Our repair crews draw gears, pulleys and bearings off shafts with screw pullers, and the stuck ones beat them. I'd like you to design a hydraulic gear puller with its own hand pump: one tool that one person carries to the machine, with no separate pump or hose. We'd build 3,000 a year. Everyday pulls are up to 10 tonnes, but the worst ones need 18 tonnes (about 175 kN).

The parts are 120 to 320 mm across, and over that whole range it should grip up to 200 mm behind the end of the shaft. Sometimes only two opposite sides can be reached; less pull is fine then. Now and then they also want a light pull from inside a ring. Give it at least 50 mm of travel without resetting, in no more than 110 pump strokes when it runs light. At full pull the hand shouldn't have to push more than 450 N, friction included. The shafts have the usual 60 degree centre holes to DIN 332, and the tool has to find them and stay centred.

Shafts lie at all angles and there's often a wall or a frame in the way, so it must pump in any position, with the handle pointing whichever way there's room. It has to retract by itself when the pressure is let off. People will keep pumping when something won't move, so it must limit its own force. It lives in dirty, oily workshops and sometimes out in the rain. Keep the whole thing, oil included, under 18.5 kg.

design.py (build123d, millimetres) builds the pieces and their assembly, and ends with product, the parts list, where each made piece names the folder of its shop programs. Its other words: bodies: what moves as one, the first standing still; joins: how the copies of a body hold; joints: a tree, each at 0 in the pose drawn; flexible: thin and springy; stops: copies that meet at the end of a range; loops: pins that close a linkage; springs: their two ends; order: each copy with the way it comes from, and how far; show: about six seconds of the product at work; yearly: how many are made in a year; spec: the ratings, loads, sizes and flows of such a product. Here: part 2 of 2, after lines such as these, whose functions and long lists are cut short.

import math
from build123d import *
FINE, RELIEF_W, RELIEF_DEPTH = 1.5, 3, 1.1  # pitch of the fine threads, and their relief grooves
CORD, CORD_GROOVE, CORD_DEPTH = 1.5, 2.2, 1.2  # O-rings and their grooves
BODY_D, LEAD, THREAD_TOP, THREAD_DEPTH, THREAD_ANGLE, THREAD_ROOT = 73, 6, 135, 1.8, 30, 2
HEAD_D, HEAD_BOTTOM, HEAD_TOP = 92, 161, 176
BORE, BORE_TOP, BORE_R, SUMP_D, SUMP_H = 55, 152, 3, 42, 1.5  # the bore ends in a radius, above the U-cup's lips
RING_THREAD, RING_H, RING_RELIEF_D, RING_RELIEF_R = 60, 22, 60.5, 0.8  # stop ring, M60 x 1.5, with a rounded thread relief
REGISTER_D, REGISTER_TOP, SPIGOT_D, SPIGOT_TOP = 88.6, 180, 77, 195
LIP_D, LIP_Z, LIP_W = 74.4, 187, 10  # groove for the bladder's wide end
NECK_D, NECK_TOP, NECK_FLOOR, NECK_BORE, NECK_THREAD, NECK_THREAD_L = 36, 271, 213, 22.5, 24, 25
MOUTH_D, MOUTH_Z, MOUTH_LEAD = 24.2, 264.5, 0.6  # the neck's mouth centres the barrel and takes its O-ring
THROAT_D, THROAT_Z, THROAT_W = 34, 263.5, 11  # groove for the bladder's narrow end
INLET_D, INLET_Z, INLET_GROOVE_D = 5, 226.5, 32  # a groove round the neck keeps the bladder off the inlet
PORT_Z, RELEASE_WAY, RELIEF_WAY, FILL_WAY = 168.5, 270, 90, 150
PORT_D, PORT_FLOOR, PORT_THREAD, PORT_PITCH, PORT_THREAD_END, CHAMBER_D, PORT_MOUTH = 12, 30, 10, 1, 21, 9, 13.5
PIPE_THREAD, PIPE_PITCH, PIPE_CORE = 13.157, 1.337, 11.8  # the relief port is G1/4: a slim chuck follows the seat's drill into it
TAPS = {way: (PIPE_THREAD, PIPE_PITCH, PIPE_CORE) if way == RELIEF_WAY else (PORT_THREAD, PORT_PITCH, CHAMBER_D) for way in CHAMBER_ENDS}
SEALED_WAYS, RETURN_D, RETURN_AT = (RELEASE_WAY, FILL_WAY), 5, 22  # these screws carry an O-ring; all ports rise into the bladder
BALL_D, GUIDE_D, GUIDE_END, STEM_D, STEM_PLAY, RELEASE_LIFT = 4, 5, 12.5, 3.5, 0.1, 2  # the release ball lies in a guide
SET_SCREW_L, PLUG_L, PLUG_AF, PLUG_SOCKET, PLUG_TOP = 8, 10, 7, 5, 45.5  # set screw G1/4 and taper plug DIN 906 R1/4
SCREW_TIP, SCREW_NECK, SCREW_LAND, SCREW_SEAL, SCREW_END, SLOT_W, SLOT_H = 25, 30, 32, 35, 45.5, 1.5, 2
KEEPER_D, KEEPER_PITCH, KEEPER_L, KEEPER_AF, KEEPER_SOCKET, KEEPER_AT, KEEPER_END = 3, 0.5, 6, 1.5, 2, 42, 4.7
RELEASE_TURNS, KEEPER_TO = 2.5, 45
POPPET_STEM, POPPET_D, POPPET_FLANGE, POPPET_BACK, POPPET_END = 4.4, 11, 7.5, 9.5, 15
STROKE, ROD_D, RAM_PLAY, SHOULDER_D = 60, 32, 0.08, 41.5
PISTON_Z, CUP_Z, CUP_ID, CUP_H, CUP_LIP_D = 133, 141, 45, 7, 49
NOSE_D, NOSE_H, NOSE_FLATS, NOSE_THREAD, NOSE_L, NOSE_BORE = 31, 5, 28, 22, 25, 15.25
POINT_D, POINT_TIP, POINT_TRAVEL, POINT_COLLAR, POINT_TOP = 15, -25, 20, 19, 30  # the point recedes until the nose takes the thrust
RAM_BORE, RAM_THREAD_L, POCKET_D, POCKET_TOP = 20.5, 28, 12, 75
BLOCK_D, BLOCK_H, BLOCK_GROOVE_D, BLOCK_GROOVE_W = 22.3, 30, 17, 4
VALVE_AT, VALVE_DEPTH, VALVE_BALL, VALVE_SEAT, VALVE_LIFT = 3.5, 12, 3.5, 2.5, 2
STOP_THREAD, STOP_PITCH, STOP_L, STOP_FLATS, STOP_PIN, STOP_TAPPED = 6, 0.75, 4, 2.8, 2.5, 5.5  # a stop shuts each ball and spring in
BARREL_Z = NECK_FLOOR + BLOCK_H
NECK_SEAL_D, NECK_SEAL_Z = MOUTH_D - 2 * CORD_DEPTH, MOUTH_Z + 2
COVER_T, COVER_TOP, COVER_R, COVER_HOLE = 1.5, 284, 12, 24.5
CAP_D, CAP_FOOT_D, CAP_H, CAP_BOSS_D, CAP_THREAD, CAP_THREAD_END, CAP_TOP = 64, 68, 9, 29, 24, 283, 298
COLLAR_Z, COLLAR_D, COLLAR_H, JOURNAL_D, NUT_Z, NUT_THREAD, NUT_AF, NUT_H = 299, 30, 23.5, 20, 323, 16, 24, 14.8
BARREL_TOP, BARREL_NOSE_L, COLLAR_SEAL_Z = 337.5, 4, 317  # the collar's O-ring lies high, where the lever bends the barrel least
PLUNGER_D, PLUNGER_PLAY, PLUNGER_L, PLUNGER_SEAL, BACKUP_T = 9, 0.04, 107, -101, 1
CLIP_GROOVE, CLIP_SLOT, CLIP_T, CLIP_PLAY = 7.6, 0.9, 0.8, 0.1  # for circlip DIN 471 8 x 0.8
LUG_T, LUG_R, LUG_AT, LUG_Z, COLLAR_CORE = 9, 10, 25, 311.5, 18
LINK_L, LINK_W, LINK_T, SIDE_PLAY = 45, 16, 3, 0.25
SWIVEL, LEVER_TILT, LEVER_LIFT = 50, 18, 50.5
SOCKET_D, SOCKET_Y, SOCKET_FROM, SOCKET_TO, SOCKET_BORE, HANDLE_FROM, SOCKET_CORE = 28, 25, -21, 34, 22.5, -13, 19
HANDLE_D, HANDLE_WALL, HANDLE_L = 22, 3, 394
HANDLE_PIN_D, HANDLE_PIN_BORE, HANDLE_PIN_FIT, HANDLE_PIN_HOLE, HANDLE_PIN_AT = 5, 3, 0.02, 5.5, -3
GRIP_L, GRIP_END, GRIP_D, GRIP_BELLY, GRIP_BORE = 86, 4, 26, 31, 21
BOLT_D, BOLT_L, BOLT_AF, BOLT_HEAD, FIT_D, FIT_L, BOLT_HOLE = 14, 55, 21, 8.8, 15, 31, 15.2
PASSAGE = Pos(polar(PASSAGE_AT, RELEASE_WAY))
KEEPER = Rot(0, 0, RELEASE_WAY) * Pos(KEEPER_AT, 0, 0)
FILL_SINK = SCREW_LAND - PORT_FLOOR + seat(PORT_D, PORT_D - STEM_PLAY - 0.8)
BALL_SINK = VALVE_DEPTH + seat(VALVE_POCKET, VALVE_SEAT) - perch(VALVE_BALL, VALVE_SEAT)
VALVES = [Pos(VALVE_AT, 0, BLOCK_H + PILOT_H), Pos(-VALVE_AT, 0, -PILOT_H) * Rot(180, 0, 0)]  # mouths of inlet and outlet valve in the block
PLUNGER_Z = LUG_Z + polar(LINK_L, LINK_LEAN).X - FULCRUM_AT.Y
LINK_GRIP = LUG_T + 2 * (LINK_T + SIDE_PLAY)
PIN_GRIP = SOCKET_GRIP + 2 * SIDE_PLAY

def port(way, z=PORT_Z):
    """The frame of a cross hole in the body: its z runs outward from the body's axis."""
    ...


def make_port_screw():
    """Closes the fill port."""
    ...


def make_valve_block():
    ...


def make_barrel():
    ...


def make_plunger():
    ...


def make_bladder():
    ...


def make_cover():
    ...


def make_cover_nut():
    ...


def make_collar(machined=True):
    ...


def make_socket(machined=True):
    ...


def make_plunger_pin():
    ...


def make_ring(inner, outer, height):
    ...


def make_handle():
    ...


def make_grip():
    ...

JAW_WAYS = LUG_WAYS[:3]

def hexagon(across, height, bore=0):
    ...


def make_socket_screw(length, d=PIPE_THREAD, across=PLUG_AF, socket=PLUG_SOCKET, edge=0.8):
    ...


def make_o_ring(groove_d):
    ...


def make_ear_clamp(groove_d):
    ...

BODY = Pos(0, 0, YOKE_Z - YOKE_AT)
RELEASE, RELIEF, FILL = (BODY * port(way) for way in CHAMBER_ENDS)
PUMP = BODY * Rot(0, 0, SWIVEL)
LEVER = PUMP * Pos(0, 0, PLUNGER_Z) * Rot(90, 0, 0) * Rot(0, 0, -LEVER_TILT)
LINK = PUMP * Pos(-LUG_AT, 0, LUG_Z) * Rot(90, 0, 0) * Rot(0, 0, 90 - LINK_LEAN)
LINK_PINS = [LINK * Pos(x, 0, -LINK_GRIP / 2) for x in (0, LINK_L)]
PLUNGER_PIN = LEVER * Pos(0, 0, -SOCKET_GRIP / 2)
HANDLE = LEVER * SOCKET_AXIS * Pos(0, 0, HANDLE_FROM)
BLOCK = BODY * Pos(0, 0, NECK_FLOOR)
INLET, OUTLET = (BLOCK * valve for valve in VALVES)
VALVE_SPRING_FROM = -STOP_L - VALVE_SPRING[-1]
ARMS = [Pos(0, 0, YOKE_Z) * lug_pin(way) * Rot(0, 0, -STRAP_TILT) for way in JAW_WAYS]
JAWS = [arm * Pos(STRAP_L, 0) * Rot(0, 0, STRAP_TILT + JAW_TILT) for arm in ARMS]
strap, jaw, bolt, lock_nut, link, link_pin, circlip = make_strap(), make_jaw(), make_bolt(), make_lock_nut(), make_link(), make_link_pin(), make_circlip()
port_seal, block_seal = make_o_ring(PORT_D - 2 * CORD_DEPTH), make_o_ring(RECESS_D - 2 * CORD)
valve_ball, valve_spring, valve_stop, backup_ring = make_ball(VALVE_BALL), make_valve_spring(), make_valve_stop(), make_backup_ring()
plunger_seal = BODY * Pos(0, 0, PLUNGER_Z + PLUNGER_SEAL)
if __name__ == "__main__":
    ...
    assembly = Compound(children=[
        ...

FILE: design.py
        RELIEF * Pos(0, 0, SCREW_TIP + SET_SCREW_L) * make_socket_screw(SET_SCREW_L),  # Relief screw-1
        RELIEF * Pos(0, 0, PLUG_TOP) * make_socket_screw(PLUG_L),  # Relief plug-1
        FILL * Pos(0, 0, -FILL_SINK) * make_port_screw(),  # Port screw-1

        *[place * Pos(0, 0, SCREW_SEAL) * port_seal for place in (FILL * Pos(0, 0, -FILL_SINK), RELEASE)],  # Port seal
        *[BLOCK * Pos(0, 0, z) * block_seal for z in (-CORD_DEPTH / 2, BLOCK_H + CORD_DEPTH / 2)],  # Block seal
        BLOCK * make_valve_block(),  # Valve block-1
        *[place * Pos(0, 0, -BALL_SINK) * valve_ball for place in (INLET, OUTLET)],  # Valve ball
        *[place * Pos(0, 0, VALVE_SPRING_FROM) * valve_spring for place in (INLET, OUTLET)],  # Valve spring
        *[place * valve_stop for place in (INLET, OUTLET)],  # Valve stop
        BODY * make_barrel(),  # Pump barrel-1

        BODY * Pos(0, 0, NECK_SEAL_Z) * make_o_ring(NECK_SEAL_D),  # Neck seal-1
        BODY * make_bladder(),  # Bladder-1
        BODY * Pos(0, 0, LIP_Z - 1) * make_ear_clamp(LIP_D),  # Large clamp-1
        BODY * Pos(0, 0, THROAT_Z + 1.5) * make_ear_clamp(THROAT_D),  # Small clamp-1
        BODY * make_cover(),  # Cover-1
        BODY * make_cover_nut(),  # Cover nut-1
        BODY * Pos(0, 0, COLLAR_SEAL_Z) * make_o_ring(JOURNAL_D - 2 * CORD_DEPTH),  # Collar ring-1

        PUMP * Pos(0, 0, COLLAR_Z) * make_collar(),  # Swivel collar-1
        BODY * Pos(0, 0, NUT_Z) * Rot(0, 0, 20) * hexagon(NUT_AF, NUT_H, NUT_THREAD),  # Collar nut-1
        PUMP * Pos(0, 0, PLUNGER_Z) * make_plunger(),  # Plunger-1
        plunger_seal * make_o_ring(PLUNGER_D - 2 * CORD_DEPTH),  # Plunger seal-1
        *[plunger_seal * Pos(0, 0, z) * backup_ring for z in (CORD_GROOVE / 2, -CORD_GROOVE / 2 - BACKUP_T)],  # Backup ring
        LEVER * make_socket(),  # Socket-1
        *[LINK * Pos(0, 0, z) * link for z in (LINK_GRIP / 2 - LINK_T, -LINK_GRIP / 2)],  # Link
        *[place * link_pin for place in LINK_PINS],  # Link pin
        PLUNGER_PIN * make_plunger_pin(),  # Plunger pin-1
        *[place * Pos(0, 0, grip + CLIP_PLAY) * circlip for place, grip in zip((*LINK_PINS, PLUNGER_PIN), (LINK_GRIP, LINK_GRIP, PIN_GRIP))],  # Circlip
        HANDLE * make_handle(),  # Handle-1
        LEVER * Pos(HANDLE_PIN_AT, SOCKET_Y, -SOCKET_D / 2) * make_ring(HANDLE_PIN_BORE, HANDLE_PIN_D + HANDLE_PIN_FIT, SOCKET_D),  # Handle pin-1
        HANDLE * Pos(0, 0, HANDLE_L + GRIP_END - GRIP_L) * make_grip(),  # Grip-1
    ])


def at(frame, z=0, x=0, y=0):
    return [round(v, 3) for v in (frame * Pos(x, y, z)).position]


def way_of(frame, sign=1):
    return [round(sign * v, 5) for v in Plane(frame).z_dir]


def joint(name, kind, on, moves, frame, sign=1, **more):
    return {"name": name, "type": kind, "on": on, "moves": moves, "at": at(frame), "axis": way_of(frame, sign), **more}


def spring(copy, frame, first, second):
    return {"copy": copy, "from": [first[0], at(frame, first[1])], "to": [second[0], at(frame, second[1])]}


def put(copies, frame=BODY, travel=60, sign=1, **more):
    return {"put": copies.split(", "), "from": way_of(frame, sign), "travel": travel, **more}


def made(name, material, finish, *threads):
    entry = {"folder": name.lower().replace(" ", "_"), "material": material, "finish": finish}
    return {name: entry | ({"threads": list(threads)} if threads else {})}


def thread(male, d, start, end, pitch=FINE, frame=Location()):
    return {"male": male, "d": d, "pitch": pitch, "from": at(frame, start), "to": at(frame, end)}


ALLOY, C45, FREE_CUTTING = "alloy steel 42CrMo4", "steel C45", "free-cutting steel 11SMnPb30"
SPRING_STEEL, STAINLESS = "spring steel", "stainless steel 304"
BLACK, ZINC = "blackened steel", "zinc steel"
STRAP_RANGE, JAW_RANGE = [-51.5, 22], [-83, 0]  # the straps give a spread of 100 at -23 degrees, and of 350 at 7.5
ARM_NUMBERS, HOOK = (1, 2, 3), Pos(10, -178)
PULLS = [((jaw * HOOK).position - arm.position).normalized() for arm, jaw in zip(ARMS, JAWS)]  # each arm pulls along the line from bolt to hook
THRUST, BAR = 196000, 825  # rating: newtons, and the pressure that gives them
RESERVOIR, PUMP_ROOM, CYLINDER = at(BODY, INLET_Z, x=NECK_D / 2 + 8), at(BODY, BARREL_Z - 5, x=-VALVE_AT), at(BODY * PASSAGE, BORE_TOP + SUMP_H + 3)

product = {
    "name": "Hydraulic gear puller, 20 tons",
    "yearly": 3000,
    "pieces": {
        **made("Body", ALLOY, "steel", thread(False, RING_THREAD, 0, RING_H - RELIEF_W), thread(False, NECK_THREAD, NECK_TOP - NECK_THREAD_L, MOUTH_Z),
               thread(False, KEEPER_D, PORT_Z + PORT_D / 2, REGISTER_TOP, KEEPER_PITCH, KEEPER),
               *(thread(False, tap, PORT_THREAD_END, PORT_FLOOR if way in SEALED_WAYS else HEAD_D / 2, pitch, port(way)) for way, (tap, pitch, _) in TAPS.items())),
        **made("Ram", ALLOY, "chrome", thread(False, NOSE_THREAD, 0, RAM_THREAD_L)),
        **made("Stop ring", ALLOY, BLACK, thread(True, RING_THREAD, 0, RING_H)),
        **made("Nose", ALLOY, BLACK, thread(True, NOSE_THREAD, RELIEF_W, NOSE_L)),
        **made("Point", ALLOY, BLACK),
        **made("Release screw", C45, BLACK, thread(True, PORT_THREAD, SCREW_TIP - 1, SCREW_NECK, PORT_PITCH)),
        **made("Port screw", FREE_CUTTING, BLACK, thread(True, PORT_THREAD, SCREW_TIP, SCREW_NECK, PORT_PITCH)),
        **made("Poppet", ALLOY, "steel"),
        **made("Valve block", ALLOY, "steel", *(thread(False, STOP_THREAD, -STOP_TAPPED, 0, STOP_PITCH, valve) for valve in VALVES)),
        **made("Valve stop", FREE_CUTTING, "steel", thread(True, STOP_THREAD, -STOP_L, 0, STOP_PITCH)),
        **made("Pump barrel", ALLOY, BLACK, thread(True, NECK_THREAD, BARREL_Z + BARREL_NOSE_L, NECK_SEAL_Z - RELIEF_W / 2),
               thread(True, CAP_THREAD, CAP_THREAD_END, COLLAR_Z), thread(True, NUT_THREAD, NUT_Z + RELIEF_W, BARREL_TOP)),
        **made("Plunger", ALLOY, "steel"),
        **made("Bladder", "rubber NBR", "black rubber"),
        **made("Cover", "steel DC01", "#f5cf00 paint"),
        **made("Cover nut", FREE_CUTTING, BLACK, thread(False, CAP_THREAD, COVER_TOP, CAP_TOP)),
        **made("Swivel collar", ALLOY, BLACK),
        **made("Socket", ALLOY, BLACK),
        **made("Link", "structural steel S355", ZINC),
        **made("Link pin", ALLOY, BLACK),
        **made("Plunger pin", ALLOY, BLACK),
        **made("Handle", "structural steel S355", "#f5cf00 paint"),
        **made("Grip", "rubber NBR", "black rubber"),
        **made("Yoke", ALLOY, BLACK),
        **made("Strap", ALLOY, ZINC),
        **made("Jaw", ALLOY, ZINC),
        **made("Return spring", SPRING_STEEL, "steel"),
        **made("Point spring", SPRING_STEEL, "steel"),
        **made("Relief spring", SPRING_STEEL, "steel"),
        **made("Valve spring", SPRING_STEEL, "steel"),
        "Bolt": {"bought": "hexagon fit bolt DIN 609 M14 x 55, shank 15, class 12.9", "material": ALLOY, "finish": BLACK, "grams": 98,
                 "threads": [thread(True, BOLT_D, -FIT_L, -BOLT_L, 2)]},
        "Lock nut": {"bought": "ISO7040 M14", "finish": ZINC},
        "Collar nut": {"bought": "ISO4032 M16x1.5", "finish": "chrome"},
        "Release ball": {"bought": "BALL 4"},
        "Valve ball": {"bought": "BALL 3.5"},
        "Relief screw": {"bought": "hexagon socket set screw G1/4 x 8, flat point, with locking patch", "material": ALLOY, "finish": BLACK, "grams": 6.5,
                         "threads": [thread(True, PIPE_THREAD, 0, -SET_SCREW_L, PIPE_PITCH)]},
        "Relief plug": {"bought": "taper screw plug DIN906 R1/4, steel, hexagon socket 7", "material": "mild steel S235", "finish": ZINC, "grams": 8.1,
                        "threads": [thread(True, PIPE_THREAD, 0, -PLUG_L, PIPE_PITCH) | {"taper": "1:16"}]},
        "Keeper screw": {"bought": "hexagon socket set screw M3 x 6, flat point, with locking patch", "material": ALLOY, "finish": BLACK, "grams": 0.2,
                         "threads": [thread(True, KEEPER_D, 0, -KEEPER_L, KEEPER_PITCH)]},
        "Handle pin": {"bought": "slotted spring pin ISO 8752 5 x 28", "material": SPRING_STEEL, "finish": BLACK, "grams": 2.6},
        "Neck seal": {"bought": "ORING 21.8x1.5", "material": "rubber NBR"},
        "Block seal": {"bought": "ORING 15x1.5", "material": "rubber NBR"},
        "Port seal": {"bought": "ORING 9.6x1.5", "material": "rubber NBR"},
        "Plunger seal": {"bought": "ORING 6.6x1.5", "material": "rubber NBR"},
        "Collar ring": {"bought": "ORING 17.6x1.5", "material": "rubber NBR"},
        "Backup ring": {"bought": "scarf-cut backup ring 6.6 x 9 x 1, PTFE", "material": "PTFE", "finish": "white plastic", "grams": 0.1, "flexible": True},
        "Piston seal": {"bought": "jack piston seal 45 x 55 x 7, polyurethane u-cup with anti-extrusion heel, 1000 bar",
                        "material": "TPU", "finish": "blue", "grams": 5.3},
        "Wiper": {"bought": "rod wiper 32 x 40 x 5/7, nitrile, for ISO 6195 A", "material": "rubber NBR", "finish": "black rubber", "grams": 2.8},
        "Vent filter": {"bought": "felt filter plug 6 x 8", "material": "felt", "finish": "grey felt", "grams": 0.1},
        "Large clamp": {"bought": "stepless ear clamp 79.5, band 7 x 0.6", "material": STAINLESS, "finish": "steel", "grams": 9, "flexible": True},
        "Small clamp": {"bought": "stepless ear clamp 38.1, band 7 x 0.6", "material": STAINLESS, "finish": "steel", "grams": 4, "flexible": True},
        "Circlip": {"bought": "shaft circlip DIN 471 8 x 0.8, groove 7.6 x 0.9", "material": SPRING_STEEL, "finish": BLACK, "grams": 0.24, "flexible": True},
    },
    "bodies": {
        "yoke": ["Yoke-1"],
        # the valve stops are set flush and locked with thread compound
        "body": ["Body-1", "Stop ring-1", "Wiper-1", "Vent filter-1", "Return spring-1", "Relief spring-1", "Relief screw-1", "Relief plug-1", "Keeper screw-1", "Port screw-1", "Port seal-1",
                 "Block seal-1", "Block seal-2", "Valve block-1", "Valve spring-1", "Valve spring-2", "Valve stop-1", "Valve stop-2", "Pump barrel-1", "Neck seal-1",
                 "Bladder-1", "Large clamp-1", "Small clamp-1", "Cover-1", "Cover nut-1", "Collar ring-1", "Collar nut-1"],
        "ram": ["Ram-1", "Piston seal-1", "Nose-1", "Point spring-1"],
        "point": ["Point-1"],
        "release screw": ["Release screw-1", "Port seal-2"],
        "release ball": ["Release ball-1"],
        "poppet": ["Poppet-1"],
        "inlet ball": ["Valve ball-1"],
        "outlet ball": ["Valve ball-2"],
        "collar": ["Swivel collar-1"],
        "plunger": ["Plunger-1", "Plunger seal-1", "Backup ring-1", "Backup ring-2"],
        "lever": ["Socket-1", "Plunger pin-1", "Circlip-3", "Handle-1", "Grip-1", "Handle pin-1"],
        "links": ["Link-1", "Link-2", "Link pin-1", "Link pin-2", "Circlip-1", "Circlip-2"],
        **{f"straps {n}": [f"{name}-{k}" for name in ("Strap", "Bolt", "Lock nut") for k in (2 * n - 1, 2 * n)] for n in ARM_NUMBERS},
        **{f"jaw {n}": [f"Jaw-{n}"] for n in ARM_NUMBERS},
    },
    "joins": [["Grip-1", "Handle-1", "press"], ["Handle pin-1", "Socket-1", "press"], ["Vent filter-1", "Stop ring-1", "press"],
              ["Large clamp-1", "Bladder-1", "clamp"], ["Small clamp-1", "Bladder-1", "clamp"]],
    "joints": [
        joint("adjust", "screw", "yoke", "body", BODY, pitch=LEAD, range=[-2280, 3600], comes_out=True),  # its lead of 1.5 degrees locks itself
        joint("ram", "slide", "body", "ram", BODY, -1, range=[0, STROKE]),
        joint("point", "slide", "ram", "point", BODY, range=[0, POINT_TRAVEL]),
        joint("release", "screw", "body", "release screw", RELEASE, pitch=PORT_PITCH, range=[0, 360 * RELEASE_TURNS]),
        joint("return", "slide", "body", "release ball", RELEASE, range=[0, RELEASE_LIFT], after={"release": 720}, holds_by="load"),
        joint("relief", "slide", "body", "poppet", RELIEF, range=[0, 1], holds_by="load"),  # the flow and its spring end its lift, not a stop
        joint("inlet", "slide", "body", "inlet ball", INLET, range=[0, VALVE_LIFT], holds_by="load"),
        joint("outlet", "slide", "body", "outlet ball", OUTLET, range=[0, VALVE_LIFT], holds_by="load"),
        joint("swivel", "hinge", "body", "collar", BODY * Pos(0, 0, LUG_Z), holds_by="hand"),  # its O-ring only damps it
        joint("plunger", "slide", "collar", "plunger", BODY * Pos(0, 0, PLUNGER_Z)),
        joint("pump", "hinge", "plunger", "lever", LEVER, range=[0, LEVER_LIFT], holds_by="hand"),
        joint("link", "hinge", "collar", "links", LINK),
        *(joint(f"spread {n}", "hinge", "yoke", f"straps {n}", arm, range=STRAP_RANGE, holds_by="hand", lifted=True) for n, arm in zip(ARM_NUMBERS, ARMS)),
        *(joint(f"hook {n}", "hinge", f"straps {n}", f"jaw {n}", jaw, range=JAW_RANGE, holds_by="hand", lifted=True) for n, jaw in zip(ARM_NUMBERS, JAWS)),
    ],
    "loops": [{"between": ["links", "lever"], "at": at(LINK, x=LINK_L), "axis": way_of(LINK)}],
    "stops": [
        {"joint": "ram", "at": 0, "between": ["Ram-1", "Body-1"]},
        {"joint": "ram", "at": STROKE, "between": ["Ram-1", "Stop ring-1"]},
        {"joint": "point", "at": 0, "between": ["Point-1", "Nose-1"]},
        {"joint": "point", "at": POINT_TRAVEL, "between": ["Point-1", "Ram-1"]},
        {"joint": "release", "at": 0, "between": ["Release screw-1", "Release ball-1"]},
        {"joint": "release", "at": 360 * RELEASE_TURNS, "between": ["Release screw-1", "Keeper screw-1"]},
        {"joint": "pump", "at": 0, "between": ["Socket-1", "Collar nut-1"]},
        {"joint": "pump", "at": LEVER_LIFT, "between": ["Socket-1", "Swivel collar-1"]},
        *({"joint": name, "at": VALVE_LIFT, "between": [f"Valve ball-{n}", f"Valve stop-{n}"]} for n, name in enumerate(("inlet", "outlet"), 1)),
        *({"joint": f"hook {n}", "at": 0, "between": [f"Jaw-{n}", "Yoke-1"]} for n in ARM_NUMBERS),
    ],
    "springs": [
        spring("Return spring-1", BODY, ("body", RING_H), ("ram", PISTON_Z)),
        spring("Point spring-1", BODY, ("point", POINT_TOP), ("ram", POCKET_TOP)),
        spring("Relief spring-1", RELIEF, ("poppet", POPPET_BACK), ("body", SCREW_TIP)),
        spring("Valve spring-1", INLET, ("inlet ball", VALVE_SPRING_FROM), ("body", -STOP_L)),
        spring("Valve spring-2", OUTLET, ("outlet ball", VALVE_SPRING_FROM), ("body", -STOP_L)),
    ],
    "order": [
        put("Body-1"),
        {"group": "ram", "steps": [put("Ram-1"), put("Piston seal-1", travel=20), put("Point spring-1", sign=-1), put("Point-1", sign=-1), put("Nose-1", sign=-1)]},
        put("@ram", travel=160, sign=-1),
        put("Return spring-1", travel=160, sign=-1),
        {"group": "stop ring", "steps": [put("Stop ring-1"), put("Wiper-1, Vent filter-1", travel=15, sign=-1)]},
        put("@stop ring", sign=-1),
        put("Release ball-1", RELEASE),
        {"group": "release screw", "steps": [put("Release screw-1"), put("Port seal-2", RELEASE, 30, -1)]},
        put("@release screw", RELEASE),
        put("Keeper screw-1"),
        put("Poppet-1", RELIEF),
        *(put(copy, RELIEF) for copy in ("Relief spring-1", "Relief screw-1", "Relief plug-1")),
        {"group": "port screw", "steps": [put("Port screw-1"), put("Port seal-1", FILL, 20, -1)]},
        put("@port screw", FILL),
        put("Block seal-1", travel=70),
        {"group": "valves", "steps": [put("Valve block-1"), *(put(f"Valve {name}-{n}", frame, 20) for n, frame in ((1, INLET), (2, OUTLET))
                                                              for name in ("ball", "spring", "stop")), put("Block seal-2", travel=10)]},
        put("@valves", travel=70),
        {"group": "barrel", "steps": [put("Pump barrel-1"), put("Neck seal-1", travel=30, sign=-1)]},
        put("@barrel"),
        # the clamps go on open, and their ears are then pinched shut
        *(put(copy, travel=170) for copy in ("Bladder-1", "Large clamp-1", "Small clamp-1", "Cover-1")),
        *(put(copy) for copy in ("Cover nut-1", "Collar ring-1", "Swivel collar-1", "Collar nut-1")),
        {"group": "plunger", "steps": [put("Plunger-1"), *(put(copy, travel=20, sign=-1) for copy in ("Backup ring-1", "Plunger seal-1", "Backup ring-2"))]},
        put("@plunger", travel=70),
        put("Socket-1"),
        put("Plunger pin-1", LINK, 40, -1),
        put("Link-1", LINK, 30),
        put("Link-2", LINK, 30, -1),
        put("Link pin-1, Link pin-2", LINK, 40, -1),
        put("Circlip-1, Circlip-2, Circlip-3", LINK, 20),
        put("Yoke-1", travel=126, sign=-1, lead=LEAD, at=at(BODY)),
        *(step for n, arm in zip(ARM_NUMBERS, ARMS) for step in (
            {"group": f"arm {n}", "steps": [put(f"Strap-{2 * n - 1}"), put(f"Bolt-{2 * n}", arm), put(f"Jaw-{n}", arm, sign=-1),
                                            put(f"Strap-{2 * n}", arm, sign=-1), put(f"Lock nut-{2 * n}", arm, 30, -1)]},
            put(f"@arm {n}", port(JAW_WAYS[n - 1])), put(f"Bolt-{2 * n - 1}", arm, BOLT_L + 2), put(f"Lock nut-{2 * n - 1}", arm, 25, -1))),
        {"group": "handle", "steps": [put("Handle-1"), put("Grip-1", HANDLE, 100)]},
        put("@handle", HANDLE),
        put("Handle pin-1", LEVER),
    ],
    "show": [
        {"move": {f"spread {n}": -16 for n in ARM_NUMBERS}, "seconds": 1},
        {"move": {"adjust": -360, "swivel": 360}, "seconds": 1},
        *(step for k in (1, 2, 3) for step in (
            {"move": {"pump": LEVER_LIFT, "inlet": VALVE_LIFT, "outlet": 0}, "seconds": 0.5},
            {"move": {"pump": 0, "inlet": 0, "outlet": VALVE_LIFT, "ram": k * STROKE / 3}, "seconds": 0.5})),
        {"move": {"outlet": 0, "release": 720, "return": RELEASE_LIFT}, "seconds": 0.5},
        {"move": {"ram": 0}, "seconds": 0.8},
    ],
    "spec": {
        "grams": 16500,
        "work": [{"drive": "pump", "by": "arm", "out": "plunger", "travel": 19, "newtons": round(BAR / 10 * math.pi * PLUNGER_D**2 / 4)}],
        "loads": [
            *({"on": f"Jaw-{n}", "newtons": round(THRUST / 3 / -pull.Z), "at": at(jaw * HOOK), "way": list(pull)} for n, pull, jaw in zip(ARM_NUMBERS, PULLS, JAWS)),
            {"on": "Nose-1", "newtons": THRUST, "way": [0, 0, 1], "at": at(BODY, -NOSE_H)},
            {"joint": "pump", "newtons": 450},
            {"in": "Body-1", "bar": BAR},
        ],
        "flows": [
            {"of": "oil", "bar": BAR, "in": RESERVOIR, "out": PUMP_ROOM, "open": {"inlet": VALVE_LIFT}, "shut": {"inlet": 0}, "bore": 1},
            {"of": "oil", "bar": BAR, "in": PUMP_ROOM, "out": CYLINDER, "open": {"outlet": VALVE_LIFT}, "shut": {"outlet": 0}, "bore": 1},
            {"of": "oil", "bar": BAR, "in": CYLINDER, "out": RESERVOIR, "open": {"release": 720, "return": RELEASE_LIFT}, "shut": {"release": 0, "return": 0}, "bore": 1},
        ],
    },
}
